Hello,

We sell construction toys through two large retail chains, which reopen our prices every spring. For next year they want a remote-controlled building-block robot: an upright figure with a box head, riding on two big ring wheels. We plan 50,000 kits a year. Our target is 14 euros ex works, without the handset, which we already buy and which talks over Bluetooth Low Energy.

Children of eight and over build it at home without tools, though you may deliver some units closed. The pieces must fit the kits they own: 8 mm pitch, 4.8 mm round pins, and cross axles 4.8 mm across with 1.8 mm arms. No single pin or axle should need more than 30 N to push in or pull out of a hole.

The finished robot goes on a shop plinth, so keep it within 260 mm wide, 240 mm long and 300 mm high, with the arms in any position. It should weigh no more than 850 g.

It drives indoors on hard, level floors at a top speed between 0.5 and 1.2 m/s, and turns on the spot. The supply is rechargeable, 3.7 V nominal. With its drives at their rated load and the eyes lit, it may draw 3.5 W and must run for 0.4 hours. It charges from a 5 V USB-C lead. Switch and charging socket must be reachable on the built robot, and the switch must cut all drive.

The eyes must light up and change expression; that is what sells it on the shelf. Head and arms are set by hand and stay put. The head should turn at least 80 degrees each way without harming anything inside. Each hand holds a 10 g accessory on a cross axle.

It has to pass EN 71 and EN 62115.

Please send us a proposal.

Regards,
Purchasing, construction toys

# The design

**What the floor and the plinth ask for**

At the 850 g limit the robot weighs 8.3 N. If rolling drag on a hard floor is 5 % of that, each wheel needs 0.42 N × 0.084 m / 2 = 0.018 N·m. Turning on the spot and hitting a chair leg ask for more, so they size the drive.

The plinth sets the wheels. Rings 168 mm across put the axis 84 mm up, and leave room for torso and head under 300 mm and for supports fore and aft within 240 mm.

**Standing up on two wheels**

A self-balancing robot would look cleanest. It needs a tilt sensor and a fast control loop through a gear train with play, and it falls over when switched off. At 14 euros I choose outriggers with small free rollers instead.

The front rollers run 92 mm ahead of the axis, level with the wheels, because eyes, chest and belly make the robot lean forward. The rear ones run 100 mm behind, 2 mm off the floor. Bending of the wheel axles and play in their bearings let the robot sink by an estimated 0.6 mm at the wheels, and about twice as far at the rear. The 2 mm keeps it clear.

The price is a rigid undercarriage. With all rollers down, the wheels reach only 2 × 92 / 192 = 1 mm below them, so a deeper hollow in the floor lets the wheels spin. If trials on tiled floors show this, the rear outrigger must be raised or hinged.

**Driving rings that a child has assembled**

A pinion could drive teeth inside the ring. With 140 teeth against 12, it would replace two gear stages. But the ring is joined at home from four lapped quarters, the mesh would depend on those joints, and an open mesh catches fingers. The ring's teeth are therefore ornament, and all working gears sit in one closed box in the torso.

Each wheel has its own brushed 130 motor, so the robot steers by speed difference. Motor and gears together take 46.5 mm along the axle. Two sets end to end would need 93 mm, and only 88 mm lies between the rings. The motors therefore lie one ahead of the other and overlap, in a box 55.8 mm wide.

Each gear stage is 12 to 40 teeth, module 0.5. Three stages give 37:1 and 3.1 m/s, far too fast; five give 0.28 m/s, too slow. Four give 123:1, or 13,000 / 123 = 105 rpm and 0.93 m/s without load. Rated torque at the wheel is 0.0007 × 123 × 0.9⁴ = 0.057 N·m, three times the rolling need. The current limit gives 0.138 N·m.

In a turn on the spot the front rollers scrape sideways. If they carry a fifth of the weight at a friction of 0.3, they resist with 1.7 × 0.3 × 0.092 = 0.047 N·m. The wheels, with the same friction, can push with 1.0 N each on a 96 mm track: 0.096 N·m.

A wheel stopped dead loads the last stage most, by an estimated 0.45 N·m. That is 45 N at the teeth. Over a face 5.2 mm wide, with a form factor of about 0.3, the root sees 45 / (5.2 × 0.5 × 0.3) = 58 MPa. This is close to what acetal bears once, and repeated stops weaken it. The output gear therefore needs a slip clutch, which isn't in the model yet, and then a test.

**Keeping the axle in and straight**

A 4.8 mm cross axle plugs into the last gear and runs a second time in the chassis frame. Its 5.8 mm collar is shut in between the box and the frame's counterbore, so the axle can't be pulled out once the frame is pinned on. The ring stands 16 mm outside the frame's middle. At 4.2 N a wheel, bending stress is 4.2 × 16 × 2.4 / 18 = 9 MPa. A stopped wheel governs: its 0.45 N·m twists the cross with about 3 × 450 / (7.8 × 1.8²) = 53 MPa, above the 40 MPa or so at which acetal yields in shear. The clutch must slip well below that torque.

**Power, switch and cell**

Two motors at 0.4 A, two eyes at 50 mA and about 50 mA for the radio make 0.95 A, or 3.5 W. A 0.4 Ah pouch cell lasts 0.4 / 0.95 = 0.42 h.

The cell lies in its own closed room above the gears, between foam pads that take up its swelling. The main board sits above it on pegs, under a screwed cap. Switch and USB-C socket fill notches in the cap's back wall. The torso's back panel ends 2.5 mm above the cap, so both stay in the open. The switch turns off the main transistor, and with it both drives.

**Eyes that change expression**

A lamp behind a moulded shape would be cheaper but has only one expression. Each eye gets a bought 7 × 5 dot matrix. It has 12 pins, so driving both from the torso would take 24 wires through the neck. A small controller board in each eye cuts this to one three-core lead an eye.

**A neck that passes plugs and holds a pose**

A plain pin would let the head rock and leave no way for the leads. The neck is a toothed turntable lying on a deck, with a hollow spigot in a 22 mm bore. Six sprung fingers give friction and a barb keeps it in. Its window is 12 mm wide, so one eye's 7.8 × 4.5 mm plug passes beside the other's lead. A tab in a half-round track stops the head at 90 degrees each way, before the leads wind up.

Shoulders and elbows turn about upright axes, so weight doesn't move them. Only the wrist must hold. The accessory's socket is 19.4 mm from the ball: 0.098 N × 19.4 mm = 1.9 N·mm, and more if its weight lies further out. The ball is 10.2 mm in a 9.95 mm sprung seat, which should hold about 25 N·mm when new.

**Joints for small hands**

A solid pin with an interference fit would swing between loose and immovable over the mould's tolerance. The pin's 4.8 mm body therefore slides in a 4.85 mm hole, and only its two split legs grip, by narrow ribs 4.94 mm across and a small lip or bead at the tip. Axle holes are tight over one pair of arms only, at 4.76 mm, and many are slit to spring. I expect 7 to 25 N.

**Making 50,000 kits**

Everything that isn't bought or a circuit board is injection moulded: ring quarters alone come to 400,000 a year. Pins, axles, the drive box's gears, turntable and wrist balls are acetal, for sliding and springing; the claws' dishes and lenses are polycarbonate; the rest is ABS. Beams and panels have 0.6 degrees of draft, while gripping holes stay nearly straight. Thick beams are cored between their holes. The ring is gated in a channel, to keep the tread smooth.

Price decides the sharing. One shell mould makes both halves of the box, and one quarter makes both rings. Even so there are 98 moulded shapes, partly because fairings, fists and shoulder blocks are handed.

**Building and repairing**

The factory closes the drive box and the eyes with screws and snaps the turntable into its deck. The owner plugs in the wheel axles, pins on the chassis frames and outriggers, then builds torso, arms and head. The eye plugs go down through the neck and into the back of the box before the back panel closes. The wheels go on last. A worn cell is slow to reach: the torso and chassis have to come apart first, then the cap, the board and the box.

**Check against the brief**

- **Size:** met, against 260 × 240 × 300 mm. It is 216 mm wide over the claws and at most 229 mm with the arms straight out and the hands tilted, 209 mm long and 263 mm high.
- **Mass:** about 700 g by estimate; to be weighed.
- **Speed:** 0.93 m/s without load, and 0.93 × 4.2 / 3.7 = 1.06 m/s on a full cell, so the upper limit of 1.2 m/s is met; the loaded speed is to be tested.
- **Turning on the spot:** to be tested. The treads are bare plastic.
- **Supply, power and run time:** 3.7 V is met. The 3.5 W and 0.42 h are calculated and have hardly any reserve, so they are to be tested: at 0.95 / 0.4 = 2.4 times its hourly rate the cell may give less than its nominal charge, and less again as it ages. Unless the test shows a reserve in run time, a larger cell must go in, and its room must grow with it; unless it shows one in power, the eyes must be dimmed.
- **Charging, and reach of switch and socket:** met. The eye leads loop in the open beside them and can be snagged, so they need a guard or clips before release.
- **Switch cuts both drives:** met.
- **Handset link:** the controller has the radio; pairing is to be tested.
- **Eyes:** met, with 35 dots each.
- **Head:** met, 90 degrees each way against 80.
- **Poses and the 10 g accessory:** to be tested, also after wear, since friction fades.
- **Kit fit and building without tools:** the nominal sizes match and no step at home needs a tool, but the grip is to be tested. With axle and hole at opposite ends of their ±0.04 mm bands, an axle can be 0.04 mm loose: the bands must be more than halved, or the holes made tighter and all slit.
- **30 N a joint:** to be tested.
- **EN 71 and EN 62115:** to be tested. The cell is behind screws.
- **Volume:** moulding suits 50,000 a year.
- **14 euros:** not costed; moulds, moulding, bought parts and factory work must be added up before release. Shared moulds, brushed motors and the lack of encoders serve it; without encoders the robot may not run quite straight.

design.py (build123d, millimetres) builds the pieces and their assembly, and ends with product, the parts list, where each made piece names the folder of its shop programs. Its other words: bodies: what moves as one, the first standing still; joins: how the copies of a body hold; joints: a tree, each at 0 in the pose drawn; stops: copies that meet at the end of a range; couples: gears, screws, belts and cables; rolls: how it runs on the floor; cables: drawn only; order: each copy with the way it comes from, and how far; show: about six seconds of the product at work; along: threaded on before the wire is fixed; yearly: how many are made in a year; spec: the ratings, loads, sizes and flows of such a product; drives: what moves each axis; tools: tool points with their payload; tolerances: datums, sizes and fits that matter, by piece. Part 1 of 3:

FILE: design.py
"""Remote-controlled building-block robot on two ring wheels: a pin-and-beam kit round a two-motor drive box."""

import math
from collections import Counter, namedtuple
from functools import cache

from build123d import *


# ---------------------------------------------------------------- the system's standard faces
U = 8  # pitch of holes and studs
BEAM_W, BEAM_T, THIN_T = 7.4, 7.8, 3.9  # a beam's width and thickness; a thin beam's thickness
R, H = BEAM_W / 2, BEAM_T / 2
HOLE_D, CBORE_D, CBORE_DEPTH = 4.85, 6.2, 0.8  # pin hole
CROSS_D, CROSS_ARM, GRIP_D = 4.85, 1.85, 4.76  # axle hole: one pair of arms is clear and drafted, the other straight and tight over its tips
SLIT_W, SLIT_L = 1.1, 4.6  # lets an axle hole spring
AXLE_D, AXLE_ARM, AXLE_LEAD = 4.8, 1.8, 0.4  # cross axle
AXLE_PLAY = 0.2  # a pin, or an axle's head, is half of this short of its module
GATE_ROOM = 0.4  # room for a gate's scar: an axle's tip is so much short
STOP_D, STOP_T = 6.0, 0.7  # head of an axle with a stop
PIN_D, PIN_BORE, PIN_FLOOR = 4.8, 3.0, 0.6  # friction pin: its body slides in the hole, and only its two sprung legs grip
COLLAR_D, COLLAR_T, COLLAR_FLAT = 6.0, 1.6, 2.55  # the gate lies on the flat
SPLIT_W, SPLIT_L, SHORT_SPLIT = 1.9, 6.6, 5.8  # the legs of a long pin bend less, and are shorter
RIB_D, RIB_W, RIB_L = 4.94, 0.9, 4.6  # a friction rib on the crown of each leg
LIP_H, BEAD_H = 0.33, 0.12  # over the body, on the crown: the lip snaps into the counterbore; long pins have a bead in its place, and hold by friction
LIP_L, LIP_RAMP, LIP_TIP = 0.85, 0.35, 0.35  # it is pulled out over a ramp, and led in by a cone that ends so much under its crown
STUD_D, STUD_H = 4.8, 1.7
POCKET = [(-0.9, 2.7), (0, 1.0), (0.9, 2.7)]  # coring between two holes of a beam
POCKET_DEPTH = 2.4
LUG_BACK = H - CBORE_DEPTH  # where a lug ends behind the middle of its hole
WALL = 1.6
DRAFT, DRAW = 0.6, 0.005  # degrees; a core pin that forms a gripping hole is only polished off by so much toward its tip
SLOPE = math.tan(math.radians(DRAFT))

X, Y, Z = Vector(1, 0, 0), Vector(0, 1, 0), Vector(0, 0, 1)
ALONG_X = Rot(0, 90, 0)
ABOVE, BELOW = (Align.CENTER, Align.CENTER, Align.MIN), (Align.CENTER, Align.CENTER, Align.MAX)

# A port is one module of a hole or shank. Holes: "P" for a pin, "A" for an axle, "cup" for a stud.
# Shanks: "pin" (with the lip), "shank" and "tip" (the two modules of a long pin), "axle", "stud". A blind hole is entered from the side of its axis only.
Port = namedtuple("Port", "kind at axis blind", defaults=(Z, False))


def polar(radius, angle, z=0):
    return Vector(radius * math.cos(math.radians(angle)), radius * math.sin(math.radians(angle)), z)


def row(code, start=(0, 0), step=(1, 0)):
    """Holes a pitch apart: capitals run along Z, small letters along Y. start and step count modules."""
    return [Port(c.upper(), Vector(start[0] + i * step[0], start[1] + i * step[1]) * U, Z if c.isupper() else Y) for i, c in enumerate(code)]


def socket(angle, reach=U, kind="A"):
    """A blind hole that opens outward in the XY plane."""
    return Port(kind, polar(reach, angle), polar(1, angle), True)


def shank(kind, angle, modules=1, start=U / 2):
    """A pin or axle that stands out in the XY plane."""
    kinds = ["shank", "tip"] if (kind, modules) == ("pin", 2) else [kind] * modules
    return [Port(kind, polar(start + (i + 0.5) * U, angle), polar(1, angle)) for i, kind in enumerate(kinds)]


def across(at, axis):
    """The plane square to an axis, turned so that a cross in it has one arm in the XY plane."""
    return Plane(at, x_dir=X if abs(axis.Z) > 0.99 else Z.cross(axis), z_dir=axis)


@cache
def cross(d, arm, grip_d=None):
    """A cross, d over the tips on X, and grip_d over those on Y if they differ."""
    with BuildSketch() as section:
        for span, turn in ((d, 0), (grip_d or d, 90)):
            with BuildSketch(mode=Mode.PRIVATE) as pair:
                Rectangle(span + 1, arm, rotation=turn)
                Circle(span / 2, mode=Mode.INTERSECT)
            add(pair.sketch)
    return section.sketch


@cache
def hole_tool(kind, blind, thick=BEAM_T, drafted=False):
    """What a pin hole or axle hole takes out of a wall of that thickness, and a little past the faces. What grips is straight, unless a pin hole's core needs draft."""
    out, floor = thick / 2 + 0.15, thick / 2 - CBORE_DEPTH
    with BuildPart() as tool:
        if kind == "P":
            add(turned([(0, 0), (HOLE_D / 2, 0), (HOLE_D / 2 + (floor * SLOPE if drafted else DRAW), floor), (CBORE_D / 2, floor), (CBORE_D / 2 + 0.03, out), (0, out)]))
            if blind:  # a lug's hole: the pin's lip comes out behind it
                add(turned([(0, 0), (HOLE_D / 2, 0), (HOLE_D / 2, -LUG_BACK - 0.1), (0, -LUG_BACK - 0.1)]))
        else:
            start = -U / 2 if blind else 0
            wider = 2 * (out - start) * SLOPE
            loft([Pos(0, 0, start) * cross(CROSS_D, CROSS_ARM, GRIP_D), Pos(0, 0, out) * cross(CROSS_D + wider, CROSS_ARM + wider, GRIP_D)], ruled=True)
        if not blind:
            mirror(about=Plane.XY)
    return tool.part


def holes(ports, thick=BEAM_T, drafted=False, turn=0):
    return [across(p.at, p.axis) * Rot(0, 0, turn) * hole_tool(p.kind, p.blind, thick, drafted) for p in ports if p.kind in ("P", "A")]


def slab(outline, thick=BEAM_T):
    """An outline in the XY plane, thickened both ways with draft."""
    with BuildPart() as body:
        add(tapered(outline, 0, thick / 2))
        mirror(about=Plane.XY)
    return body.part


def tapered(outline, z0, z1, angle=DRAFT):
    """An outline at height z0 that narrows toward z1."""
    way = Z if z1 > z0 else -Z
    with BuildPart() as body:
        extrude(outline.face().moved(Pos(0, 0, z0)), abs(z1 - z0), dir=way)
        if angle:
            draft([side for side in body.faces() if abs(side.normal_at().Z) < 0.5], Plane((0, 0, z0), z_dir=way), angle)
    return body.part


def rounded(length, width, radius, at=(0, 0)):
    with BuildSketch() as outline:
        with Locations(at):
            RectangleRounded(length, width, radius) if radius else Rectangle(length, width)
    return outline.sketch


def between(x0, x1, y0, y1, radius=0):
    return rounded(abs(x1 - x0), abs(y1 - y0), radius, ((x0 + x1) / 2, (y0 + y1) / 2))


def polygon(points, radius=0):
    with BuildSketch() as outline:
        Polygon(*points, align=None)
        if radius:
            fillet(outline.vertices(), radius)
    return outline.sketch


def disc(d, at=(0, 0)):
    return bar(at, at, d)


def post(at, d, z0, z1):
    """A round boss, d across at z0, that narrows toward z1."""
    way = Z if z1 > z0 else -Z
    return Solid.make_cone(d / 2, d / 2 - abs(z1 - z0) * SLOPE, abs(z1 - z0), Plane((*tuple(at)[:2], z0), z_dir=way))


def bar(a, b, width=BEAM_W):
    """The outline of a beam between two hole centres."""
    a, b = Vector(a), Vector(b)
    with BuildSketch() as outline:
        with Locations((a + b) / 2):
            if (b - a).length < 0.1:
                Circle(width / 2)
            else:
                SlotCenterToCenter((b - a).length, width, rotation=math.degrees(math.atan2((b - a).Y, (b - a).X)))
    return outline.sketch


def pockets(ports, thick=BEAM_T):
    """Coring between neighbouring holes along Z, from both faces."""
    upright = [p.at for p in ports if p.axis == Z]
    pairs = [(a, b) for i, a in enumerate(upright) for b in upright[:i] if abs((a - b).length - U) < 0.05]
    with BuildPart() as tool:
        add(tapered(polygon(POCKET), thick / 2 + 0.1, thick / 2 - POCKET_DEPTH))
        mirror(about=Plane.XZ)
        mirror(about=Plane.XY)
    return [Plane((a + b) / 2, x_dir=a - b, z_dir=Z) * s for a, b in pairs for s in tool.solids()]


def reliefs(*offsets):
    """Slots beside or through an axle hole at the origin, so that it springs in a wheel's web"""
    half = [tapered(bar((-R + 0.3, y), (R - 0.3, y), SLIT_W + 0.1), H + 0.1, 0) for y in offsets]
    return half + [slot.mirror(Plane.XY) for slot in half]


def rod(a, b, d=BEAM_W):
    a, b = Vector(a), Vector(b)
    return Solid.make_cylinder(d / 2, (b - a).length, across(a, (b - a).normalized()))


def turned(points):
    """A solid of revolution about Z from its (radius, z) outline."""
    with BuildPart() as body:
        with BuildSketch(Plane.XZ):
            Polygon(*points, align=None)
        revolve(axis=Axis.Z)
    return body.part


@cache
def pin_end(modules=1):
    """A hollow friction pin along +X from its collar's middle, split into two legs. Lip and bead are the body's own section, set off toward the crown: they run out
    toward the split, and a leg that is bent by their height lies wholly within the hole."""
    tip, rise = modules * U - AXLE_PLAY / 2, LIP_H if modules == 1 else BEAD_H
    r, inner_slot = PIN_D / 2, U / 2 + 0.5
    with BuildPart() as end:
        add(ALONG_X * turned([(0, 0), (COLLAR_D / 2, 0), (COLLAR_D / 2, COLLAR_T / 2), (r, COLLAR_T / 2), (r, tip - LIP_TIP), (r - LIP_TIP / 2, tip), (0, tip)]))
        with Locations([(0, s * rise, 0) for s in (1, -1)]):
            add(ALONG_X * turned([(0, tip - LIP_L), (r - rise - 0.02, tip - LIP_L), (r, tip - LIP_L + LIP_RAMP), (r - LIP_TIP, tip), (0, tip)]))
        for start, length in [(tip - LIP_L - RIB_L, RIB_L + LIP_RAMP / 2)] + [(inner_slot - 1.6, 3.2)] * (modules > 1):
            band = turned([(0, start), (r - 0.1, start), (RIB_D / 2, start + 0.4), (RIB_D / 2, start + length - 0.1), (r - 0.1, start + length), (0, start + length)])
            add(ALONG_X * band & Box(8 * U, U, RIB_W, mode=Mode.PRIVATE))
        add(ALONG_X * turned([(0, PIN_FLOOR), (PIN_BORE / 2 - (tip - PIN_FLOOR) * SLOPE, PIN_FLOOR), (PIN_BORE / 2, tip), (0, tip)]), mode=Mode.SUBTRACT)
        slots = [(tip, 2 * (SPLIT_L if modules == 1 else SHORT_SPLIT))] + [(inner_slot, SPLIT_L)] * (modules > 1)  # a closed slot lets the inner module spring too
        for x, length in slots:
            outline = bar((x - (length - SPLIT_W) / 2, 0), (x + (length - SPLIT_W) / 2, 0), SPLIT_W + 0.02)
            add([tapered(outline, z, 0) for z in (COLLAR_D / 2, -COLLAR_D / 2)], mode=Mode.SUBTRACT)
    return end.part


@cache
def axle_end(length):
    """A cross axle along +X with a lead-in at its tip."""
    with BuildPart() as end:
        extrude(Plane.YZ * cross(AXLE_D, AXLE_ARM), length, dir=X)
        add(ALONG_X * turned([(AXLE_D / 2 - AXLE_LEAD, length), (AXLE_D / 2 + AXLE_LEAD, length - 2 * AXLE_LEAD), (AXLE_D / 2 + AXLE_LEAD, length)]), mode=Mode.SUBTRACT)
    return end.part


PORTS = {}  # the holes and shanks of each piece, in its own coordinates

# ---------------------------------------------------------------- pins and axles
PORTS["pin_2"] = shank("pin", 180, 1, 0) + shank("pin", 0, 1, 0)
PORTS["pin_3"] = shank("pin", 180, 1, 0) + shank("pin", 0, 2, 0)
PORTS["axle_pin_2"] = shank("axle", 180, 1, 0) + shank("pin", 0, 1, 0)
PORTS["axle_pin_3"] = shank("axle", 180, 1, 0) + shank("pin", 0, 2, 0)
PORTS["stud_pin_1"] = shank("pin", 180, 1, 0) + [Port("stud", X, X)]
PORTS["stud_pin_2"] = shank("pin", 180, 2, 0) + [Port("stud", X, X)]
PORTS |= {f"axle_{n}": shank("axle", 0, n, -n * U / 2) for n in (2, 3, 4, 5, 6, 7, 9)}
PORTS |= {f"stop_axle_{n}": shank("axle", 180, n, 0) for n in (3, 4, 5, 10)}
BACKWARD = Rot(0, 0, 180)


def friction_pin(modules):
    with BuildPart() as pin:
        add(BACKWARD * pin_end())
        add(pin_end(modules - 1))
        with Locations((0, -COLLAR_FLAT - 1, 0)):
            Box(2 * COLLAR_T, 2, COLLAR_D, mode=Mode.SUBTRACT)
    return pin.part


def axle_pin(modules):
    with BuildPart() as pin:
        add(BACKWARD * axle_end(U - GATE_ROOM))
        add(pin_end(modules - 1))
    return pin.part


def stud_pin(modules):
    with BuildPart() as pin:
        add(rod((0, 0, 0), (STUD_H, 0, 0), STUD_D))
        chamfer(pin.edges().sort_by(Axis.X)[-1], 0.3)
        add(BACKWARD * pin_end(modules))
    return pin.part


def cross_axle(modules):
    with BuildPart() as axle:
        add(axle_end(modules * U / 2 - GATE_ROOM))
        mirror(about=Plane.YZ)
    return axle.part


def stop_axle(modules):
    """The head lies at the origin, the shank runs toward -X."""
    with BuildPart() as axle:
        add(Pos(-STOP_T, 0, 0) * BACKWARD * axle_end(modules * U - GATE_ROOM - STOP_T))
        add(rod((-AXLE_PLAY / 2, 0, 0), (-AXLE_PLAY / 2 - STOP_T, 0, 0), STOP_D))
    return axle.part


@cache
def make_pin_2():
    return friction_pin(2)


@cache
def make_pin_3():
    return friction_pin(3)


@cache
def make_axle_pin_2():
    return axle_pin(2)


@cache
def make_axle_pin_3():
    return axle_pin(3)


@cache
def make_stud_pin_1():
    return stud_pin(1)


@cache
def make_stud_pin_2():
    return stud_pin(2)


@cache
def make_axle_2():
    return cross_axle(2)


@cache
def make_axle_3():
    return cross_axle(3)


@cache
def make_axle_4():
    return cross_axle(4)


@cache
def make_axle_5():
    return cross_axle(5)


@cache
def make_axle_6():
    return cross_axle(6)


@cache
def make_axle_7():
    return cross_axle(7)


@cache
def make_axle_9():
    """A wheel's axle. Its collar is shut in between the drive box and the counterbore of the chassis frame, and keeps the wheel on"""
    start = 3.5 * U - 0.05
    with BuildPart() as axle:
        add(cross_axle(9))
        add(rod((start - STOP_T, 0, 0), (start, 0, 0), STOP_D - 0.2))
    return axle.part


@cache
def make_stop_axle_3():
    return stop_axle(3)


@cache
def make_stop_axle_4():
    return stop_axle(4)


@cache
def make_stop_axle_5():
    return stop_axle(5)


@cache
def make_stop_axle_10():
    return stop_axle(10)


# ---------------------------------------------------------------- flat beams: all holes along Z
AXLE_Z = 84  # the wheels' axis above the floor
ROLLER_D = 11.2
FOOT_Z = ROLLER_D / 2 + U
REAR_LIFT = 2  # the rear rollers clear the floor by more than the axles sag, so the wheels keep the weight
FOOT_Y, KNEE_Y, HIP_Z, LEG_LEAN = -68, -50, 60, 22.5
KNEE = Vector(KNEE_Y, FOOT_Z)
HIPS = {kind: Vector(KNEE_Y + (z - FOOT_Z) * math.tan(math.radians(LEG_LEAN)), z) for kind, z in (("leg", HIP_Z), ("rear_leg", HIP_Z - REAR_LIFT))}
BEARING_D = 5.1  # where a wheel's axle runs in the chassis frame
LEG_W, CHEEK_TIP = 7.8, Vector(24, 6)

RUNS = {}  # the straight runs of each flat beam, from hole to hole
for n in (2, 3, 4, 7, 9, 11, 13):
    PORTS[f"beam_{n}"], RUNS[f"beam_{n}"] = row("P" * n, ((1 - n) / 2, 0)), [(((1 - n) * U / 2, 0), ((n - 1) * U / 2, 0))]
PORTS["keyed_beam_2"], RUNS["keyed_beam_2"] = row("AP"), [((0, 0), (U, 0))]
PORTS["keyed_beam_5"], RUNS["keyed_beam_5"] = row("APPPP"), [((0, 0), (4 * U, 0))]
PORTS["angle_beam"], RUNS["angle_beam"] = row("PAAP") + row("A", (0, 1)), [((0, 0), (3 * U, 0)), ((0, 0), (0, U))]
PORTS["fork_beam"] = row("PPPP") + row("PP", (0, 1), (2, 0))
RUNS["fork_beam"] = [((0, 0), (3 * U, 0)), ((0, 0), (0, U)), ((2 * U, 0), (2 * U, U))]
PORTS["chassis_frame"] = row("PPPPPPP", (-3, 0)) + row("PPPPPPP", (-3, -3)) + row("PP", (-3, -1), (0, -1)) + row("PP", (3, -1), (0, -1))
RUNS["chassis_frame"] = [((-3 * U, y), (3 * U, y)) for y in (0, -3 * U)] + [((x, 0), (x, -3 * U)) for x in (-3 * U, 3 * U)]
PORTS["shoulder_frame"] = row("PPPAPP", (-2, 0)) + row("PPPP", (0, -4)) + row("PPP", (0, -1), (0, -1)) + row("PPP", (3, -1), (0, -1))
RUNS["shoulder_frame"] = [((-2 * U, 0), (3 * U, 0)), ((0, -4 * U), (3 * U, -4 * U))] + [((x, 0), (x, -4 * U)) for x in (0, 3 * U)]
for kind, hip in HIPS.items():
    PORTS[kind] = row("PA", (FOOT_Y / U, FOOT_Z / U)) + [Port("P", KNEE + polar(i * U, 90 - LEG_LEAN)) for i in range(6)] + row("PPP", (-3, hip.Y / U))
    RUNS[kind] = [((FOOT_Y, FOOT_Z), KNEE), (KNEE, hip), (hip, (-U, hip.Y))]
PORTS["neck_cheek"] = row("AA", step=(0, 1)) + [Port("P", CHEEK_TIP)]
RUNS["neck_cheek"] = [((0, 0), (0, U)), ((0, 0), CHEEK_TIP), ((0, U), CHEEK_TIP)]


def flat_beam(kind, thick=BEAM_T):
    with BuildPart() as beam:
        for a, b in RUNS[kind]:
            add(slab(bar(a, b, LEG_W if kind in HIPS else BEAM_W), thick))
        add(holes(PORTS[kind], thick, drafted=kind == "angle_beam"), mode=Mode.SUBTRACT)
        if thick == BEAM_T:
            add(pockets(PORTS[kind]), mode=Mode.SUBTRACT)
        if kind == "chassis_frame":
            add(rod(-Z * U, Z * U, BEARING_D), mode=Mode.SUBTRACT)
        if kind in HIPS:  # a leg's bends are cored
            add([post(at, d, s * (H + 0.1), s * WALL / 2) for at, d in ((HIPS[kind] - X, 4.4), (KNEE - X * 5.2, 2.2)) for s in (1, -1)], mode=Mode.SUBTRACT)
    return beam.part


@cache
def make_beam_2():
    return flat_beam("beam_2")


@cache
def make_beam_3():
    return flat_beam("beam_3")


@cache
def make_beam_4():
    return flat_beam("beam_4")


@cache
def make_beam_7():
    return flat_beam("beam_7")


@cache
def make_beam_9():
    return flat_beam("beam_9")


@cache
def make_beam_11():
    return flat_beam("beam_11")


@cache
def make_beam_13():
    return flat_beam("beam_13")


@cache
def make_keyed_beam_2():
    return flat_beam("keyed_beam_2")


@cache
def make_keyed_beam_5():
    return flat_beam("keyed_beam_5")


@cache
def make_angle_beam():
    return flat_beam("angle_beam")


@cache
def make_fork_beam():
    return flat_beam("fork_beam")


@cache
def make_chassis_frame():
    return flat_beam("chassis_frame")


@cache
def make_shoulder_frame():
    return flat_beam("shoulder_frame")


@cache
def make_leg():
    return flat_beam("leg")


@cache
def make_rear_leg():
    return flat_beam("rear_leg")


@cache
def make_neck_cheek():
    return flat_beam("neck_cheek", THIN_T)


# ---------------------------------------------------------------- blocks: holes in two directions
BLOCKS = {"cross_block": "Pa", "head_block": "AAa", "rim_block": "aPa", "socket_block": "PaP", "window_block": "PpP", "tie_block": "APpPP"}
PORTS |= {kind: row(code) for kind, code in BLOCKS.items()}


def block(kind):
    code = BLOCKS[kind]
    with BuildPart() as body:
        for i, letter in enumerate(code):
            grown = U / 2 if letter.isupper() else U / 4  # each barrel reaches into its neighbours
            outline = bar((i * U - grown * (i > 0), 0), (i * U + grown * (i < len(code) - 1), 0))
            if letter.isupper():
                add(slab(outline))
            else:
                extrude(Plane.XZ * outline, H, both=True)
        for port, letter in zip(PORTS[kind], code):
            add(holes([port], turn=90 * (letter == "a")), mode=Mode.SUBTRACT)  # it grips across its slit
        if code[-1] == "a":
            with Locations([(i * U, 0) for i, letter in enumerate(code) if letter == "a"]):
                Box(SLIT_W, SLIT_L, U, mode=Mode.SUBTRACT)
    return body.part


@cache
def make_cross_block():
    return block("cross_block")


@cache
def make_head_block():
    return block("head_block")


@cache
def make_rim_block():
    return block("rim_block")


@cache
def make_socket_block():
    return block("socket_block")


@cache
def make_window_block():
    return block("window_block")


@cache
def make_tie_block():
    return block("tie_block")


# ---------------------------------------------------------------- hubs: a barrel with sockets, pins or axles round it
ARM_D = 7.1
CLAW_ANGLE = 112.5
PORTS["tee"] = row("A") + [socket(0)]
PORTS["straight_hub"] = row("P") + [socket(0), socket(180)]
PORTS["claw_finger"] = row("P") + [socket(0)]
PORTS["axle_hub"] = row("A") + shank("axle", 0)
PORTS["twin_axle_hub"] = row("P") + shank("axle", 0) + shank("axle", 180)
PORTS["corner_hub"] = row("A") + shank("axle", 0) + shank("axle", 90)
PORTS["shoulder_hub"] = row("P") + shank("axle", 0) + shank("axle", 90)
PORTS["claw_hub"] = row("A") + shank("axle", 0) + shank("axle", 120) + shank("axle", 240)
PORTS["cross_pin"] = row("P") + shank("pin", 0) + shank("pin", 180)
REACH = 1.5 * U - 0.1  # from a hub's or an elbow's middle to the mouth of its socket
TIP_SOCKET_DEPTH = 2.5  # a finger's tip socket is shallow


def hub(kind):
    with BuildPart() as body:
        add(slab(disc(BEAM_W)))
        for port in PORTS[kind][1:]:
            turn = Plane((0, 0, 0), x_dir=port.axis, z_dir=Z)
            if port.kind == "A":
                add(rod((0, 0, 0), port.axis * REACH, ARM_D))
            elif port.kind == "axle":
                add(rod((0, 0, 0), port.axis * H, COLLAR_D))
                add(turn * Pos(H, 0, 0) * axle_end(U))
            else:
                add(rod((0, 0, 0), port.axis * U / 2, COLLAR_D))
                add(turn * Pos(U / 2, 0, 0) * pin_end())
        add(holes(PORTS[kind][:1], turn=90 * (kind == "tee")) + holes(PORTS[kind][1:]), mode=Mode.SUBTRACT)
    return body.part


@cache
def make_tee():
    """Barrel and socket are both slit, so that they spring."""
    with BuildPart() as tee:
        add(hub("tee"))
        with Locations((U, 0, 0)):
            Box(SLIT_L, U, SLIT_W, mode=Mode.SUBTRACT)
        Box(SLIT_W, U, SLIT_L, mode=Mode.SUBTRACT)
    return tee.part


@cache
def make_claw_finger():
    tip = polar(REACH, CLAW_ANGLE)
    with BuildPart() as finger:
        add(hub("claw_finger"))
        add(rod((0, 0, 0), tip, ARM_D))
        add(holes(PORTS["claw_finger"]), mode=Mode.SUBTRACT)
        add([tapered(bar(tip * 0.42, tip * 0.6, SLIT_W + 0.4), s * H, 0) for s in (1, -1)], mode=Mode.SUBTRACT)  # coring
        extrude(across(tip - Y * TIP_SOCKET_DEPTH, Y) * Pos(-0.4, 0) * cross(CROSS_D - 0.8, CROSS_ARM - 0.4), U, dir=Y, mode=Mode.SUBTRACT)
    return finger.part


@cache
def make_straight_hub():
    return hub("straight_hub")


@cache
def make_axle_hub():
    return hub("axle_hub")


@cache
def make_twin_axle_hub():
    return hub("twin_axle_hub")


@cache
def make_corner_hub():
    return hub("corner_hub")


@cache
def make_shoulder_hub():
    return hub("shoulder_hub")


@cache
def make_claw_hub():
    return hub("claw_hub")


@cache
def make_cross_pin():
    return hub("cross_pin")


# ---------------------------------------------------------------- round pieces that lie along X
RAIL_D, ELBOW_R = 7.6, 7.5
WAIST_D, JOINER_BORE, BUSH_SLIT = 6.6, 3.0, 5.2
PULLEY_D, PULLEY_CORE, PULLEY_FLANGE = 15, 8.4, 1.5
ROLLER_BORE, ROLLER_GROOVE, ROLLER_DISH = 5.0, (2.0, 1.0), (8.6, 0.8)  # groove: width, depth; dish: diameter, depth
TUBE_SLOT = 1.6
PORTS["elbow"] = [socket(0), socket(90)]
PORTS["joiner"] = [socket(0), socket(180)]
PORTS["sleeve"] = PORTS["half_sleeve"] = PORTS["tube"] = PORTS["pulley"] = [Port("P", Vector(), X)]
PORTS["bush"] = [Port("A", Vector(), X)]
PORTS["roller"] = []


def spool(half_outline):
    """A round piece along X from the (radius, x) outline of its right half."""
    with BuildPart() as body:
        add(ALONG_X * turned([(0, 0), *half_outline, (0, half_outline[-1][1])]))
        mirror(about=Plane.YZ)
    return body.part


def sleeve(length):
    with BuildPart() as body:
        add(spool([(RAIL_D / 2, 0), (RAIL_D / 2, length / 2 - 0.15), (RAIL_D / 2 - 0.15, length / 2)]))
        add(holes(PORTS["sleeve"], length, drafted=length > BEAM_T), mode=Mode.SUBTRACT)
    return body.part


@cache
def make_sleeve():
    return sleeve(BEAM_T)


@cache
def make_half_sleeve():
    return sleeve(THIN_T)


@cache
def make_tube():
    with BuildPart() as tube:
        add(sleeve(U + BEAM_T))
        Box(TUBE_SLOT, HOLE_D - 0.6, U, mode=Mode.SUBTRACT)
    return tube.part


@cache
def make_bush():
    with BuildPart() as bush:
        add(spool([(WAIST_D / 2, 0), (WAIST_D / 2, H - 1.6), (R, H - 1.2), (R, H)]))
        add(holes(PORTS["bush"], turn=90), mode=Mode.SUBTRACT)
        Box(BUSH_SLIT, SLIT_W, U, mode=Mode.SUBTRACT)
    return bush.part


@cache
def make_joiner():
    with BuildPart() as joiner:
        add(spool([(R, 0), (R, 0.8), (WAIST_D / 2, 2.2), (R, 3.6), (R, 4.6), (WAIST_D / 2 + 0.2, 6), (R, 7.4), (R, REACH)]))
        add(holes(PORTS["joiner"]), mode=Mode.SUBTRACT)
        add(spool([(JOINER_BORE / 2 - 0.3, 0), (JOINER_BORE / 2 - 0.2, U / 2 + 0.1)]), mode=Mode.SUBTRACT)
    return joiner.part


@cache
def make_elbow():
    with BuildPart() as elbow:
        with BuildLine() as path:
            FilletPolyline((REACH, 0), (0, 0), (0, REACH), radius=ELBOW_R)
        with BuildSketch(Plane.YZ.offset(REACH)):
            Circle(RAIL_D / 2)
        sweep(path=path.line)
        add(holes(PORTS["elbow"]), mode=Mode.SUBTRACT)
    return elbow.part


@cache
def make_pulley():
    with BuildPart() as pulley:
        add(spool([(PULLEY_CORE / 2, 0), (PULLEY_CORE / 2, H - PULLEY_FLANGE - 0.6), (PULLEY_D / 2, H - PULLEY_FLANGE), (PULLEY_D / 2, H - 0.3), (PULLEY_D / 2 - 0.3, H)]))
        add(tapered(rounded(2 * (H - PULLEY_FLANGE) + 0.2, PULLEY_D - 3, 0), -0.5, 0.5, 0))  # a rib across the groove on each side
        add(holes(PORTS["pulley"]), mode=Mode.SUBTRACT)
    return pulley.part


@cache
def make_roller():
    (groove_w, groove_depth), (dish_d, dish_depth), r = ROLLER_GROOVE, ROLLER_DISH, ROLLER_D / 2
    with BuildPart() as roller:
        add(spool([(r - groove_depth, 0), (r - groove_depth, groove_w / 2 - 0.2), (r, groove_w / 2), (r, H - 0.3), (r - 0.3, H)]))
        add(spool([(ROLLER_BORE / 2, 0), (ROLLER_BORE / 2 + H * SLOPE, H - dish_depth), (dish_d / 2, H - dish_depth), (dish_d / 2 + 0.1, H + 0.1)]), mode=Mode.SUBTRACT)
    return roller.part


# ---------------------------------------------------------------- tiles and panels; the show face is +Z
TILE_H, CUP_D, CUP_DEPTH = 3.2, 4.73, STUD_H + GATE_ROOM
PORTS |= {f"tile_{n}": [Port("cup", X * (i - (n - 1) / 2) * U + Z) for i in range(n)] for n in (3, 4)}


def tile(modules):
    with BuildPart() as body:
        add(tapered(rounded(modules * U - 0.2, BEAM_T, 0.3), 0, TILE_H))
        chamfer(body.edges().group_by(Axis.Z)[-1], 0.2)
        with Locations([(p.at.X, 0) for p in PORTS[f"tile_{modules}"]]):
            Cylinder(CUP_D / 2, CUP_DEPTH, align=ABOVE, mode=Mode.SUBTRACT)
    return body.part


@cache
def make_tile_3():
    return tile(3)


@cache
def make_tile_4():
    return tile(4)


def face_holes(kind, *places):
    """Holes through a panel at (x, +-y) in millimetres."""
    return [Port(kind, Vector(x, y)) for x, half in places for y in sorted({half, -half})]


def edge_sockets(way, *places):
    """Axle sockets at (x, +-y) in a panel's end (way +-X) or in both its sides (way Y)."""
    return [Port("A", Vector(x, y), way if way.X else Y * math.copysign(1, y), True) for x, half in places for y in sorted({half, -half})]


PANEL_SKIN, PANEL_RIM, PANEL_FIELD = 1.5, 1.4, 0.35  # the field is sunk into the show face
PANELS = {"floor_panel": (6, 11), "roof_panel": (5, 11), "side_panel": (9, 7), "front_panel": (8, 7), "back_panel": (4, 9), "deck_panel": (6, 5)}  # modules along X and Y
LEAD_NOTCH = (19.4, 12)  # in the rear edge of the head's floor, for the eyes' plugs: where it begins, and its width
BEARING_X, NECK_BORE, NECK_RING_D = -U / 2, 22, 28.4  # the deck is the turntable's fixed ring
NECK_STOP_R, NECK_STOP_W, NECK_STOP_H = 12.6, 3, 1.3  # a tab under the turntable, which runs in a recess of the deck
PORTS["floor_panel"] = face_holes("P", (-12, 40), (-12, 0)) + face_holes("A", (8, 0), (16, 0)) + edge_sockets(-X, (-20, 16)) + edge_sockets(X, (20, 32))
PORTS["roof_panel"] = face_holes("P", (16, 16), (16, 32), (16, 40)) + edge_sockets(-X, (-16, 24)) + edge_sockets(Y, (-8, 40), (8, 40))
PORTS["side_panel"] = face_holes("P", (-32, 24), (-8, 8), (16, 0), (24, 24)) + edge_sockets(Y, (-16, 24), (8, 24), (16, 24), (32, 24))
PORTS["front_panel"] = face_holes("P", (-20, 8), (-20, 24), (-12, 8)) + face_holes("A", (-28, 0)) + edge_sockets(Y, (-4, 24), (20, 24))
PORTS["back_panel"] = face_holes("P", (-12, 32), (4, 32)) + edge_sockets(X, (12, 24))
PORTS["deck_panel"] = edge_sockets(Y, (-20, 16), (-12, 16), (20, 16))
FIELDS = {"roof_panel": (20, 60, -2), "side_panel": (34, 10, 0), "front_panel": (30, 34, 10), "back_panel": (18, 44, -3)}  # length, width, x


def panel_corner(kind):
    return R if kind == "floor_panel" else WALL  # the floor lies within a rail's elbows


def panel_room(kind):
    """The hollow behind a panel's skin."""
    length, width = (n * U - 0.2 - 2 * PANEL_RIM for n in PANELS[kind])
    return tapered(rounded(length, width, panel_corner(kind) - 0.8), -H - 0.1, H - PANEL_SKIN)


def panel(kind):
    length, width = (n * U - 0.2 for n in PANELS[kind])
    ports = PORTS[kind]
    bosses = [post(p.at, U + 0.3, H, -H - 0.2) if p.axis == Z else tapered(bar(p.at - p.axis * 1.6, p.at + p.axis * 4, BEAM_W + 0.2), H, -H - 0.2) for p in ports]
    ties = [tapered(bar(a.at, b.at, 6), H, -H - 0.2) for i, a in enumerate(ports) for b in ports[:i] if (a.at - b.at).length < U + 1]
    if kind == "deck_panel":
        bosses.append(post((BEARING_X, 0), NECK_RING_D, H, -H - 0.2))
    with BuildPart() as room:
        add(panel_room(kind))
        add(bosses + ties, mode=Mode.SUBTRACT)
    with BuildPart() as body:
        add(slab(rounded(length, width, panel_corner(kind))))
        chamfer(body.edges().group_by(Axis.Z)[-1], 0.3)
        add(room.part, mode=Mode.SUBTRACT)
        add(holes(ports), mode=Mode.SUBTRACT)
        if kind in FIELDS:
            field_l, field_w, x = FIELDS[kind]
            for y in (-17, 17) if kind == "side_panel" else (0,):
                add(tapered(rounded(field_l, field_w, 3, (x, y)), H + 0.1, H - PANEL_FIELD, 30), mode=Mode.SUBTRACT)
        if kind == "floor_panel":
            start, notch_w = LEAD_NOTCH
            add([tapered(between(start, length, -notch_w / 2, notch_w / 2, 1), z, 0) for z in (U / 2, -U / 2)], mode=Mode.SUBTRACT)
        if kind == "deck_panel":
            r = NECK_BORE / 2
            add(Pos(BEARING_X, 0) * turned([(0, -H), (r, -H), (r, NECK_LAND - H), (r + 0.08, H - 0.5), (r + 0.58, H), (0, H)]), mode=Mode.SUBTRACT)
            track = disc(2 * NECK_STOP_R + 0.4, (BEARING_X, 0)) & between(-3 * U, 3 * U, -3 * U, NECK_STOP_W / 2)
            add(tapered(track, H + 0.1, H - NECK_STOP_H - 0.2), mode=Mode.SUBTRACT)
    return body.part


@cache
def make_floor_panel():
    return panel("floor_panel")


@cache
def make_roof_panel():
    return panel("roof_panel")


@cache
def make_side_panel():
    return panel("side_panel")


@cache
def make_front_panel():
    return panel("front_panel")


@cache
def make_back_panel():
    return panel("back_panel")


@cache
def make_deck_panel():
    return panel("deck_panel")


# ---------------------------------------------------------------- fairings: a blade over a root socket and a lug; X from the root, Y toward the wide side
BLADE_TOP, BLADE_T, BLADE_FLAT, BLADE_R = 4.2, 1.4, 3.5, 16  # flat as far as y = BLADE_FLAT, then curved down
GROOVE_W, GROOVE_DEPTH = 1.2, 0.3
Fairing = namedtuple("Fairing", "plan lug grooves")  # lug: x of its two holes; grooves: x0, x1, y
FAIRINGS = {
    "long_fairing": Fairing([(0.1, -1.5), (21, -1.5), (21, -3.8), (35.5, -3.8), (39.6, -1), (39.6, 2), (33, 8), (0.1, 11.5)], (28, 36), [(12, 30, 0.8), (12, 22, 3.2)]),
    "short_fairing": Fairing([(0.1, -1.5), (7, -1.5), (7, -3.8), (22, -3.8), (23.9, -1), (19, 8.3), (0.1, 11.3)], (12, 20), [(4, 18, 0.8), (4, 12, 3.2)]),
    "shoulder_fairing": Fairing([(-4, 0), (4, -3.8), (49, -3.8), (52, 4), (52, 10), (46, 13), (6, 13), (-4, 10)], (39, 47), [(2, 14, 2), (30, 46, 2)]),
}
FAIRING_FOOT = Vector(20, U, -U / 2)  # the shoulder fairing stands on an axle
FAIRING_RIBS = (5.8, 10.2)  # carry its free end
for kind, fairing in FAIRINGS.items():
    root = Port("A", FAIRING_FOOT, -Z, True) if kind == "shoulder_fairing" else Port("A", X * U / 2, -X, True)
    PORTS["left_" + kind] = [root] + [Port("P", X * x, -Y, True) for x in fairing.lug]


def under_blade(kind, depth):
    """All that lies within a fairing's outline, up to that depth under its show face."""
    top, radius = BLADE_TOP - depth, BLADE_R - depth
    with BuildPart() as body:
        with BuildSketch(Plane.YZ):
            with Locations((BLADE_FLAT, top - radius)):
                Circle(radius)
            with Locations((BLADE_FLAT, top)):
                Rectangle(2 * U, radius, align=(Align.MAX, Align.MAX))
        extrude(amount=8 * U, both=True)
        add(tapered(polygon(FAIRINGS[kind].plan, 0.9), -1, BLADE_TOP + 1), mode=Mode.INTERSECT)
    return body.part


def fairing(kind):
    plan, (first, last), grooves = FAIRINGS[kind]
    blade = under_blade(kind, BLADE_T / 2)
    with BuildPart() as lug:  # a web ties its round back to the blade
        add(tapered(rounded(U + BEAM_W, U + H, 0, ((first + last) / 2, (U - H) / 2)), 0, BLADE_TOP, 0))
        add(blade, mode=Mode.INTERSECT)
        extrude(Plane.XZ.offset(H) * bar((first, 0), (last, 0)), U, dir=Y)
        add(tapered(rounded(4 * U, 2 * U, 0, (first, LUG_BACK + 0.04 - U)), BLADE_TOP, -U), mode=Mode.INTERSECT)
    with BuildPart() as body:
        add(under_blade(kind, 0))
        add(under_blade(kind, BLADE_T), mode=Mode.SUBTRACT)
        add(lug.part)
        if kind == "shoulder_fairing":
            underneath = blade + Box(200, 200, 20, align=BELOW, mode=Mode.PRIVATE)
            add(post(FAIRING_FOOT, ARM_D, BLADE_TOP, -U + 0.1) & underneath)
            for y in FAIRING_RIBS:
                add(tapered(bar((U, y), (last - 1, y), BLADE_T), BLADE_TOP, -R + 0.2) & underneath)
        else:
            add(rod((0.1, 0, 0), (first - 3, 0, 0), ARM_D))
            add(tapered(rounded(first - 3.1, ARM_D, 0.1, ((first - 2.9) / 2, 0)), 0, BLADE_TOP, 0) & blade)
        if kind == "long_fairing":  # the spine is cored from behind
            add(tapered(bar((U + 3.2, 0), (first - 6, 0), 4), -U / 2, 1.6), mode=Mode.SUBTRACT)
        add(holes(PORTS["left_" + kind]), mode=Mode.SUBTRACT)
        for x0, x1, y in grooves:
            add(tapered(bar((x0, y), (x1, y), GROOVE_W), BLADE_TOP + 0.05, BLADE_TOP - GROOVE_DEPTH, 20), mode=Mode.SUBTRACT)
    return body.part


def mirrored(piece):
    with BuildPart() as twin:
        add(piece)
        mirror(about=Plane.XZ, mode=Mode.REPLACE)
    return twin.part


@cache
def make_left_long_fairing():
    return fairing("long_fairing")


@cache
def make_left_short_fairing():
    return fairing("short_fairing")


@cache
def make_left_shoulder_fairing():
    return fairing("shoulder_fairing")


@cache
def make_right_long_fairing():
    return mirrored(make_left_long_fairing())


@cache
def make_right_short_fairing():
    return mirrored(make_left_short_fairing())


@cache
def make_right_shoulder_fairing():
    return mirrored(make_left_shoulder_fairing())


# ---------------------------------------------------------------- belly panel: X down from its axle, Z toward the front
BELLY_W, BELLY_T = 3 * U - 0.2, 2
BELLY_TOP, BELLY_CREASE, BELLY_MID, BELLY_END = (1.6, 6), (11.7, 12.9), (23.7, 8), (35.5, -0.6)
BELLY_NOTCH, BELLY_HEM = (9, 5.6, 5.1, 4.2), 2.2  # length, width, x, floor; a shallow notch in the lower edge
PORTS["belly_panel"] = [Port("A", Vector(), Y)]


def under_belly(drop, past=0):
    """All that lies under the belly panel's show face, lowered by drop; it runs on past the panel's edges by so much."""
    top, crease, mid, end = (Vector(x, z - drop) for x, z in (BELLY_TOP, BELLY_CREASE, BELLY_MID, BELLY_END))
    top, end = top + (top - crease).normalized() * past, end + polar(past, -45)
    with BuildPart() as body:
        with BuildSketch(Plane.XZ) as side:
            with BuildLine():
                Polyline(end, (end.X + 0.3, -2 * U), (top.X - 0.4, -2 * U), top, crease)
                ThreePointArc(crease, mid, end)
            make_face()
            fillet(side.vertices().sort_by(Axis.Y)[-1], 3)
        extrude(amount=BELLY_W, both=True)
        add(tapered(rounded(12 * U, BELLY_W + 2 * past + 0.3, 1), -2 * U - 1, 2 * U), mode=Mode.INTERSECT)
    return body.part


@cache
def make_belly_panel():
    notch_l, notch_w, notch_x, notch_z = BELLY_NOTCH
    web_end = notch_x + notch_l / 2 + 1.4
    with BuildPart() as web:
        with BuildSketch(Plane.XZ):
            Circle(R)
            Polygon((0, 0), (2, -3), (web_end - 0.2, notch_z - WALL), (web_end, BELLY_CREASE[1] - 1.4), (BELLY_TOP[0] + 0.6, BELLY_TOP[1] - 0.2), align=None)
        extrude(amount=U, both=True)
        add(tapered(rounded(8 * U, BEAM_T + 0.3, 0), 2 * U, -U), mode=Mode.INTERSECT)
    with BuildPart() as belly:
        add(under_belly(0))
        add(under_belly(BELLY_T, 1), mode=Mode.SUBTRACT)
        add(web.part)
        add(holes(PORTS["belly_panel"]), mode=Mode.SUBTRACT)
        add(tapered(rounded(notch_l, notch_w, 0.6, (notch_x, 0)), 2 * U, notch_z), mode=Mode.SUBTRACT)
        add(tapered(rounded(2 * BELLY_HEM, U, 0.6, (BELLY_END[0], 0)), U, -U), mode=Mode.SUBTRACT)
    return belly.part


# ---------------------------------------------------------------- the wheel's pieces
RING_R, RING_HOLE_R, RING_TEETH, RING_MODULE = 84, 80, 140, 1
RING_HOLES = {0: "A", 7.5: "P", 15: "P", 30: "P", 37.5: "P", 45: "A", 52.5: "P", 60: "P", 75: "P", 82.5: "P", 90: "A"}
RING_LAP, RING_GAP = 2.7, 0.06  # degrees
RING_CHANNELS = ((77.2, 82.8, 2.8), (72.6, 75.2, 2.6))  # inner and outer radius, depth
PORTS["ring_quarter"] = [Port(kind, polar(RING_HOLE_R, angle)) for angle, kind in RING_HOLES.items()]


def arc_band(r0, r1, a0, a1):
    with BuildSketch() as outline:
        with BuildLine():
            for r in (r0, r1):
                CenterArc((0, 0), r, a0, a1 - a0)
            for a in (a0, a1):
                Line(polar(r0, a), polar(r1, a))
        make_face()
    return outline.sketch


@cache
def make_ring_quarter():
    pitch_r, step = RING_TEETH * RING_MODULE / 2, 360 / RING_TEETH
    root_r, tip_r, lap_r = pitch_r + 1.25 * RING_MODULE, pitch_r - RING_MODULE, 2 * RING_HOLE_R - RING_R
    tooth = slab(polygon([polar(r, share * step) for r, share in ((root_r + 0.3, -0.42), (root_r + 0.3, 0.42), (tip_r, 0.13), (tip_r, -0.13))]))
    with BuildPart() as channels:
        for (r0, r1, depth), margin in zip(RING_CHANNELS, (RING_LAP + 1, 1.2)):
            add(tapered(arc_band(r0, r1, margin, 90 - margin), H + 0.1, H - depth, 2))
        add([post(p.at, BEAM_W, 0, H + 0.2) for p in PORTS["ring_quarter"]], mode=Mode.SUBTRACT)
        mirror(about=Plane.XY)
    with BuildPart() as ring:
        add(slab(arc_band(root_r, RING_R, RING_GAP, 90 - RING_GAP)))
        add([Rot(0, 0, (i + 0.5) * step) * tooth for i in range(RING_TEETH // 4)])
        add(channels.part, mode=Mode.SUBTRACT)
        for end, face in ((0, 1), (90, -1)):  # the ends lap, one on each face
            add(tapered(arc_band(lap_r, RING_R, end - RING_LAP, end + RING_LAP), 0, face * H))
            add(tapered(arc_band(lap_r - 0.3, RING_R + 1, end - RING_LAP - 3 * RING_GAP, end + RING_LAP + 3 * RING_GAP), -face * U, 0), mode=Mode.SUBTRACT)
        add(holes(PORTS["ring_quarter"], drafted=True), mode=Mode.SUBTRACT)
    return ring.part


# The arch: X away from the wheel's middle, Z outward.
ARCH_CENTRE, ARCH_IN, ARCH_OUT, ARCH_CROWN = -13.5, 46.5, 60.5, (54, 1.9)
ARCH_TOP, ARCH_BACK, ARCH_FOOT = 3.9, -4.1, 4.1
ARCH_BOSS, ARCH_BOSS_D, ARCH_SKIRT = (32, 40), 9.4, (22, 41)  # the skirt runs between these angles
ARCH_AXLE_Y, ARCH_LUG_Y, ARCH_LUG_X, ARCH_LUG_END = 48, 56, 16, 27.7
PORTS["arch"] = [p for s in (1, -1) for p in (Port("P", Vector(ARCH_BOSS[0], s * ARCH_BOSS[1], -U)), Port("A", Vector(U, s * ARCH_AXLE_Y), -X, True),
                                              Port("A", Vector(ARCH_LUG_X, s * ARCH_LUG_Y), Y * s, True))]


def arch_band(wall):
    """The arch's half on +Y, solid, or the hollow that leaves this wall."""
    back = ARCH_BACK - 0.1 * bool(wall)
    with BuildPart() as band:
        with BuildSketch(Plane.XZ):
            with BuildLine():
                top, rim = (ARCH_IN + wall + 0.15, ARCH_TOP - wall), (ARCH_OUT - wall * 1.2, back)
                Polyline(rim, (ARCH_IN + wall, back), top)
                ThreePointArc(top, (ARCH_CROWN[0] - wall * 0.5, ARCH_CROWN[1] - wall * 0.9), rim)
            make_face()
        revolve(axis=Axis.Z, revolution_arc=85)
        split(bisect_by=Plane((ARCH_FOOT + wall - ARCH_CENTRE, 0, ARCH_BACK), z_dir=X - Z * SLOPE))
    return band.part.moved(Pos(ARCH_CENTRE, 0, 0))


@cache
def make_arch():
    side, seat = ARCH_LUG_Y + H, ARCH_BOSS
    leg = [rounded(end - ARCH_FOOT - 0.05, side - inner, 1.5, ((end + ARCH_FOOT + 0.05) / 2, (side + inner) / 2)) for end, inner in ((U + 5.4, ARCH_AXLE_Y - R), (ARCH_LUG_END, side - U - 1))]
    with BuildPart() as hollow:
        add(arch_band(WALL))
        add([*(tapered(part, ARCH_TOP, ARCH_BACK - 0.2) for part in leg), post(seat, RAIL_D + 3, ARCH_TOP, ARCH_BACK - 0.2)], mode=Mode.SUBTRACT)
    with BuildPart() as arch:
        add(arch_band(0))
        add(hollow.part, mode=Mode.SUBTRACT)
        add([tapered(part, ARCH_BACK, ARCH_TOP + 0.1) for part in leg])
        for x in (U + 0.2, ARCH_LUG_END - 4.4):  # the legs are cored from behind
            add(tapered(rounded(5.4, 5.2, 1, (x, ARCH_LUG_Y - 0.2)), ARCH_BACK - 0.1, ARCH_TOP - WALL), mode=Mode.SUBTRACT)
        add(Pos(ARCH_CENTRE, 0) * tapered(arc_band(ARCH_OUT - 1.8, ARCH_OUT, *ARCH_SKIRT), ARCH_BACK, -U - H))
        add(post(seat, ARCH_BOSS_D, ARCH_BACK, -U - H))
        add(post(seat, RAIL_D + 0.5, U, ARCH_BACK), mode=Mode.SUBTRACT)  # the rail's elbow stands here
        add(holes(PORTS["arch"][:3]), mode=Mode.SUBTRACT)
        mirror(about=Plane.XZ)
    return arch.part


TOOTH_L, TOOTH_TIP_D, TOOTH_STEPS = 17, 4.4, 6
PORTS["tooth"] = row("A")


@cache
def make_tooth():
    """A pale claw whose back falls in steps toward the wheel's middle."""
    with BuildPart() as tooth:
        for k in range(TOOTH_STEPS):
            length = TOOTH_L * (1 - k / TOOTH_STEPS)
            shrink, tip_d = 0.12 * k, BEAM_W + (TOOTH_TIP_D - BEAM_W) * length / TOOTH_L
            add(tapered(hull((0, 0), BEAM_W - shrink, (length, 0), tip_d - shrink), -H, -H + 2.3 + k * (BEAM_T - 2.3) / (TOOTH_STEPS - 1)))
        add(tapered(bar((5.4, 0), (9, 0), 3.2), -H - 0.1, -H + 3), mode=Mode.SUBTRACT)
        add(holes(PORTS["tooth"]), mode=Mode.SUBTRACT)
    return tooth.part


def hull(a, d_a, b, d_b):
    """The outline round two circles."""
    a, b = Vector(a), Vector(b)
    way = math.degrees(math.atan2((b - a).Y, (b - a).X))
    lean = math.degrees(math.acos((d_a - d_b) / 2 / (b - a).length))
    with BuildSketch() as outline:
        with BuildLine():
            CenterArc(a, d_a / 2, way + lean, 360 - 2 * lean)
            CenterArc(b, d_b / 2, way - lean, 2 * lean)
            for turn in (way + lean, way - lean):
                Line(a + polar(d_a / 2, turn), b + polar(d_b / 2, turn))
        make_face()
    return outline.sketch


Sprocket = namedtuple("Sprocket", "r notches drum_r top teeth_z")
SPROCKETS = {"hub_sprocket": Sprocket(27.5, 14, 22, 9, 0), "ear_sprocket": Sprocket(20.5, 10, 16.5, 8, 2.5)}
SPROCKET_T, NOTCH_D, NOTCH_DEPTH = 4, 5.6, 3
PORTS["hub_sprocket"] = row("A") + [Port("P", polar(2 * U, a)) for a in range(0, 360, 90)]
PORTS["ear_sprocket"] = row("A")

def sprocket(kind):
    r, notches, drum_r, top, mid = SPROCKETS[kind]
    with BuildPart() as wheel:
        add(turned([(0, mid - WALL / 2), (drum_r - 1.5, mid - WALL / 2), (drum_r - 1.3, -H), (drum_r - 0.1, -H), (drum_r, mid - SPROCKET_T / 2), (r - 0.4, mid - SPROCKET_T / 2), (r, mid),
                    (r - 0.4, mid + SPROCKET_T / 2), (drum_r, mid + SPROCKET_T / 2), (drum_r - 0.1, top), (drum_r - 1.3, top), (drum_r - 1.5, mid + WALL / 2), (0, mid + WALL / 2)]))
        notch = Pos(0, 0, mid) * turned([(0, -3), (NOTCH_D / 2 + 0.2, -3), (NOTCH_D / 2, 0), (NOTCH_D / 2 + 0.2, 3), (0, 3)])
        with PolarLocations(r - NOTCH_DEPTH + NOTCH_D / 2, notches):
            add(notch, mode=Mode.SUBTRACT)
        for port in PORTS[kind]:
            add([post(port.at, BEAM_W, mid, z) for z in (H, -H)])
        add(holes(PORTS[kind], drafted=True), mode=Mode.SUBTRACT)
        add(reliefs(U / 2, -U / 2), mode=Mode.SUBTRACT)
    return wheel.part


@cache
def make_hub_sprocket():
    return sprocket("hub_sprocket")


@cache
def make_ear_sprocket():
    return sprocket("ear_sprocket")


PORTS["hub_gear"] = row("A") + [Port(kind, polar(U, a)) for a, kind in zip(range(0, 360, 90), "PAPA")]
PORTS["turntable"] = [Port("A", Z * U, Z, True), Port("A", Vector(U, 0, U), Y)]
TABLE_FOOT, TABLE_SUNK = -H - 0.15, 0.5  # its underside, which runs on the deck; the depth of its sunk top
FINGER_T, FINGER_SLIT, FINGER_SLIT_X, BARB, BARB_L = 1.1, 1.2, 5.2, 0.4, 1.8  # the spigot's six fingers
NECK_GRIP, NECK_LAND = 0.05, 2.8  # over its land each finger is sprung by so much in the deck's bore, and keeps the head where it is set
LEAD_WINDOW = (-9.7, -4, 12)  # from, to, width; its back follows the spigot's bore. An eye's JST PHR-3 plug, 7.8 x 4.5, passes beside the other eye's lead


def bevelled_teeth(count, foot):
    """A kit gear of module 1, from that height up, with its teeth bevelled on the upper face."""
    tip_r, root_r, step = count / 2 + 1, count / 2 - 1.25, 360 / count
    points = [polar(r, (i + share) * step) for i in range(count) for r, share in ((root_r - 1, -0.38), (tip_r + 0.1, -0.11), (tip_r + 0.1, 0.11), (root_r - 1, 0.38))]
    lean = 0.05 - foot * SLOPE
    with BuildPart() as gear:
        add(tapered(polygon(points), foot, H))
        add(turned([(0, foot), (tip_r, foot), (tip_r - lean, 1.6), (tip_r - 2.3, H), (0, H)]), mode=Mode.INTERSECT)
        add(turned([(0, foot), (root_r, foot), (root_r - lean, 1.6), (root_r - 0.9, H), (0, H)]))
    return gear.part


@cache
def make_hub_gear():
    teeth, ports = 36, PORTS["hub_gear"]
    with BuildPart() as gear:
        add(bevelled_teeth(teeth, 0))
        add(post((0, 0), teeth - 6.5, H + 0.1, WALL / 2), mode=Mode.SUBTRACT)
        for port in ports:
            add(tapered(bar((0, 0), port.at), 0, H))
        mirror(about=Plane.XY)
        add(holes(ports, drafted=True) + reliefs(U / 2, 0, -U / 2), mode=Mode.SUBTRACT)
    return gear.part


def table_hollow():
    """The turntable's inside, and its slits to the front and the back."""
    mouth = -U - H - BARB_L - 0.2
    return [post((0, 0), NECK_BORE - 2 * FINGER_T + 0.05, mouth, H - TABLE_SUNK - WALL), tapered(rounded(4 * U, FINGER_SLIT + 0.2, 0), mouth, TABLE_FOOT)]


@cache
def make_turntable():
    """X points to the front. The toothed ring turns with the head: it lies on the deck, and its spigot is snapped through it for good. The neck stands on its lug."""
    bore, under = NECK_BORE / 2, -U - H - 0.1
    outer, land = bore - 0.05, under + NECK_LAND
    window_from, window_to, window_w = LEAD_WINDOW
    with BuildSketch() as window:
        Circle(-window_from)
        add(between(-2 * U, window_to, -window_w / 2, window_w / 2), mode=Mode.INTERSECT)
        fillet(window.vertices(), 0.6)
    with BuildPart() as lug:
        with BuildSketch(Plane.XZ) as side:
            Polygon((-R, 1.8), (U + R, 1.8), (U + R - 0.07, U + R), (0.1 - R, U + R), align=None)
            fillet(side.vertices().group_by(Axis.Y)[-1].sort_by(Axis.X)[-1], R - 0.1)
        extrude(amount=U, both=True)
        add(tapered(rounded(4 * U, BEAM_T + 0.15, 0), 0, 2 * U), mode=Mode.INTERSECT)
    with BuildPart() as table:
        add(bevelled_teeth(28, TABLE_FOOT))
        add(post((0, 0), NECK_BORE - 1, H + 0.1, H - TABLE_SUNK), mode=Mode.SUBTRACT)
        add(lug.part)
        add(turned([(0, TABLE_FOOT), (outer, TABLE_FOOT), (outer, land), (bore + NECK_GRIP, land - 0.8), (bore + NECK_GRIP, under + 0.5), (outer, under + 0.2), (outer, under),
                    (bore + BARB, under), (bore + BARB, under - 0.3), (outer - 0.15, under - BARB_L), (0, under - BARB_L)]))
        with Locations((0, 0, TABLE_FOOT)):
            Box(NECK_STOP_W, NECK_STOP_R, NECK_STOP_H, align=(Align.CENTER, Align.MIN, Align.MAX))
        with Locations([(s * FINGER_SLIT_X, 0, TABLE_FOOT) for s in (1, -1)]):
            Box(FINGER_SLIT, 4 * U, 2 * U, align=BELOW, mode=Mode.SUBTRACT)
        add(table_hollow(), mode=Mode.SUBTRACT)
        add(tapered(window.sketch, H + 0.1, 0), mode=Mode.SUBTRACT)
        add(holes(PORTS["turntable"]), mode=Mode.SUBTRACT)
    return table.part


EAR_DISH_R, CLAW_DISH_R, LENS_R = 15.6, 11.6, 7.6
PORTS["ear_dish"] = [Port("A", Vector(), -Z, True)]
PORTS["claw_dish"] = PORTS["claw_lens"] = row("A")


@cache
def make_ear_dish():
    with BuildPart() as dish:
        with BuildSketch(Plane.XZ):
            with BuildLine():
                Polyline((STUD_D / 2, 5), (STUD_D / 2 - 0.05, 5 + STUD_H), (0, 5 + STUD_H), (0, -H), (R - 0.1, -H), (R, 3.4))
                ThreePointArc((R, 3.4), (9.5, 2.5), (EAR_DISH_R - 1.4, 0.7))
                Polyline((EAR_DISH_R - 1.4, 0.7), (EAR_DISH_R - 1.3, 0.1), (EAR_DISH_R, 0.1), (EAR_DISH_R - 0.05, 1.7))
                ThreePointArc((EAR_DISH_R - 0.05, 1.7), (9.5, 4), (STUD_D / 2, 5))
            make_face()
        revolve(axis=Axis.Z)
        add(holes(PORTS["ear_dish"]), mode=Mode.SUBTRACT)
    return dish.part


@cache
def make_claw_dish():
    with BuildPart() as dish:
        add(turned([(0, -H), (R - 0.1, -H), (R, 2.2), (8, 3), (CLAW_DISH_R - 0.1, 5), (CLAW_DISH_R, 7.6), (CLAW_DISH_R - 1.4, 7.6), (CLAW_DISH_R - 1.5, 5.9), (7.6, 4.5), (R + 1, H), (0, H)]))
        add(holes(PORTS["claw_dish"]), mode=Mode.SUBTRACT)
    return dish.part


@cache
def make_claw_lens():
    with BuildPart() as lens:
        add(turned([(0, -H), (R - 0.1, -H), (R, 0), (LENS_R, 0), (LENS_R - 0.1, 1.4), (LENS_R - 1.6, 2.6), (R - 0.4, H), (0, H)]))
        add(holes(PORTS["claw_lens"]), mode=Mode.SUBTRACT)
    return lens.part


# ---------------------------------------------------------------- the arm's pieces
PIVOT_BACK = 12  # from the middle of the shoulder block's sockets to its pivot
PORTS["left_shoulder_block"] = [Port("A", Vector(), Z, True), Port("A", -Y * U), Port("A", Vector(U, -U / 2)), Port("P", -Z * PIVOT_BACK, Y)]


@cache
def make_left_shoulder_block():
    """Z along the arm, Y up, X toward the back."""
    ports = PORTS["left_shoulder_block"]
    with BuildPart() as body:
        extrude(Plane.XZ * hull((0, -PIVOT_BACK), BEAM_W - 0.3, (0, 0), BEAM_W + 0.1), U, both=True)
        add(tapered(rounded(2 * U, BEAM_T + 0.1, 0), 0, -3 * U), mode=Mode.INTERSECT)
        add(slab(bar(ports[0].at, ports[1].at)))
        add(slab(bar((0, -U / 2), ports[2].at, ARM_D)))
        add(holes(ports), mode=Mode.SUBTRACT)
        with Locations((-R, 0, -PIVOT_BACK / 2)):  # square coring in the front face
            Box(3, 4.2, 3.4, mode=Mode.SUBTRACT)
    return body.part


ELBOW_A, FOREARM_L = 39.8, 16  # shoulder to elbow; elbow to wrist ball
FORK_BACK, FORK_THROAT, FORK_GAP = 6.8, 4.4, 8.2
PORTS["elbow_fork"] = [Port("A", Vector(3.5 * U - ELBOW_A, U), -X, True), Port("A", Z * 6), Port("A", -Z * 6)]
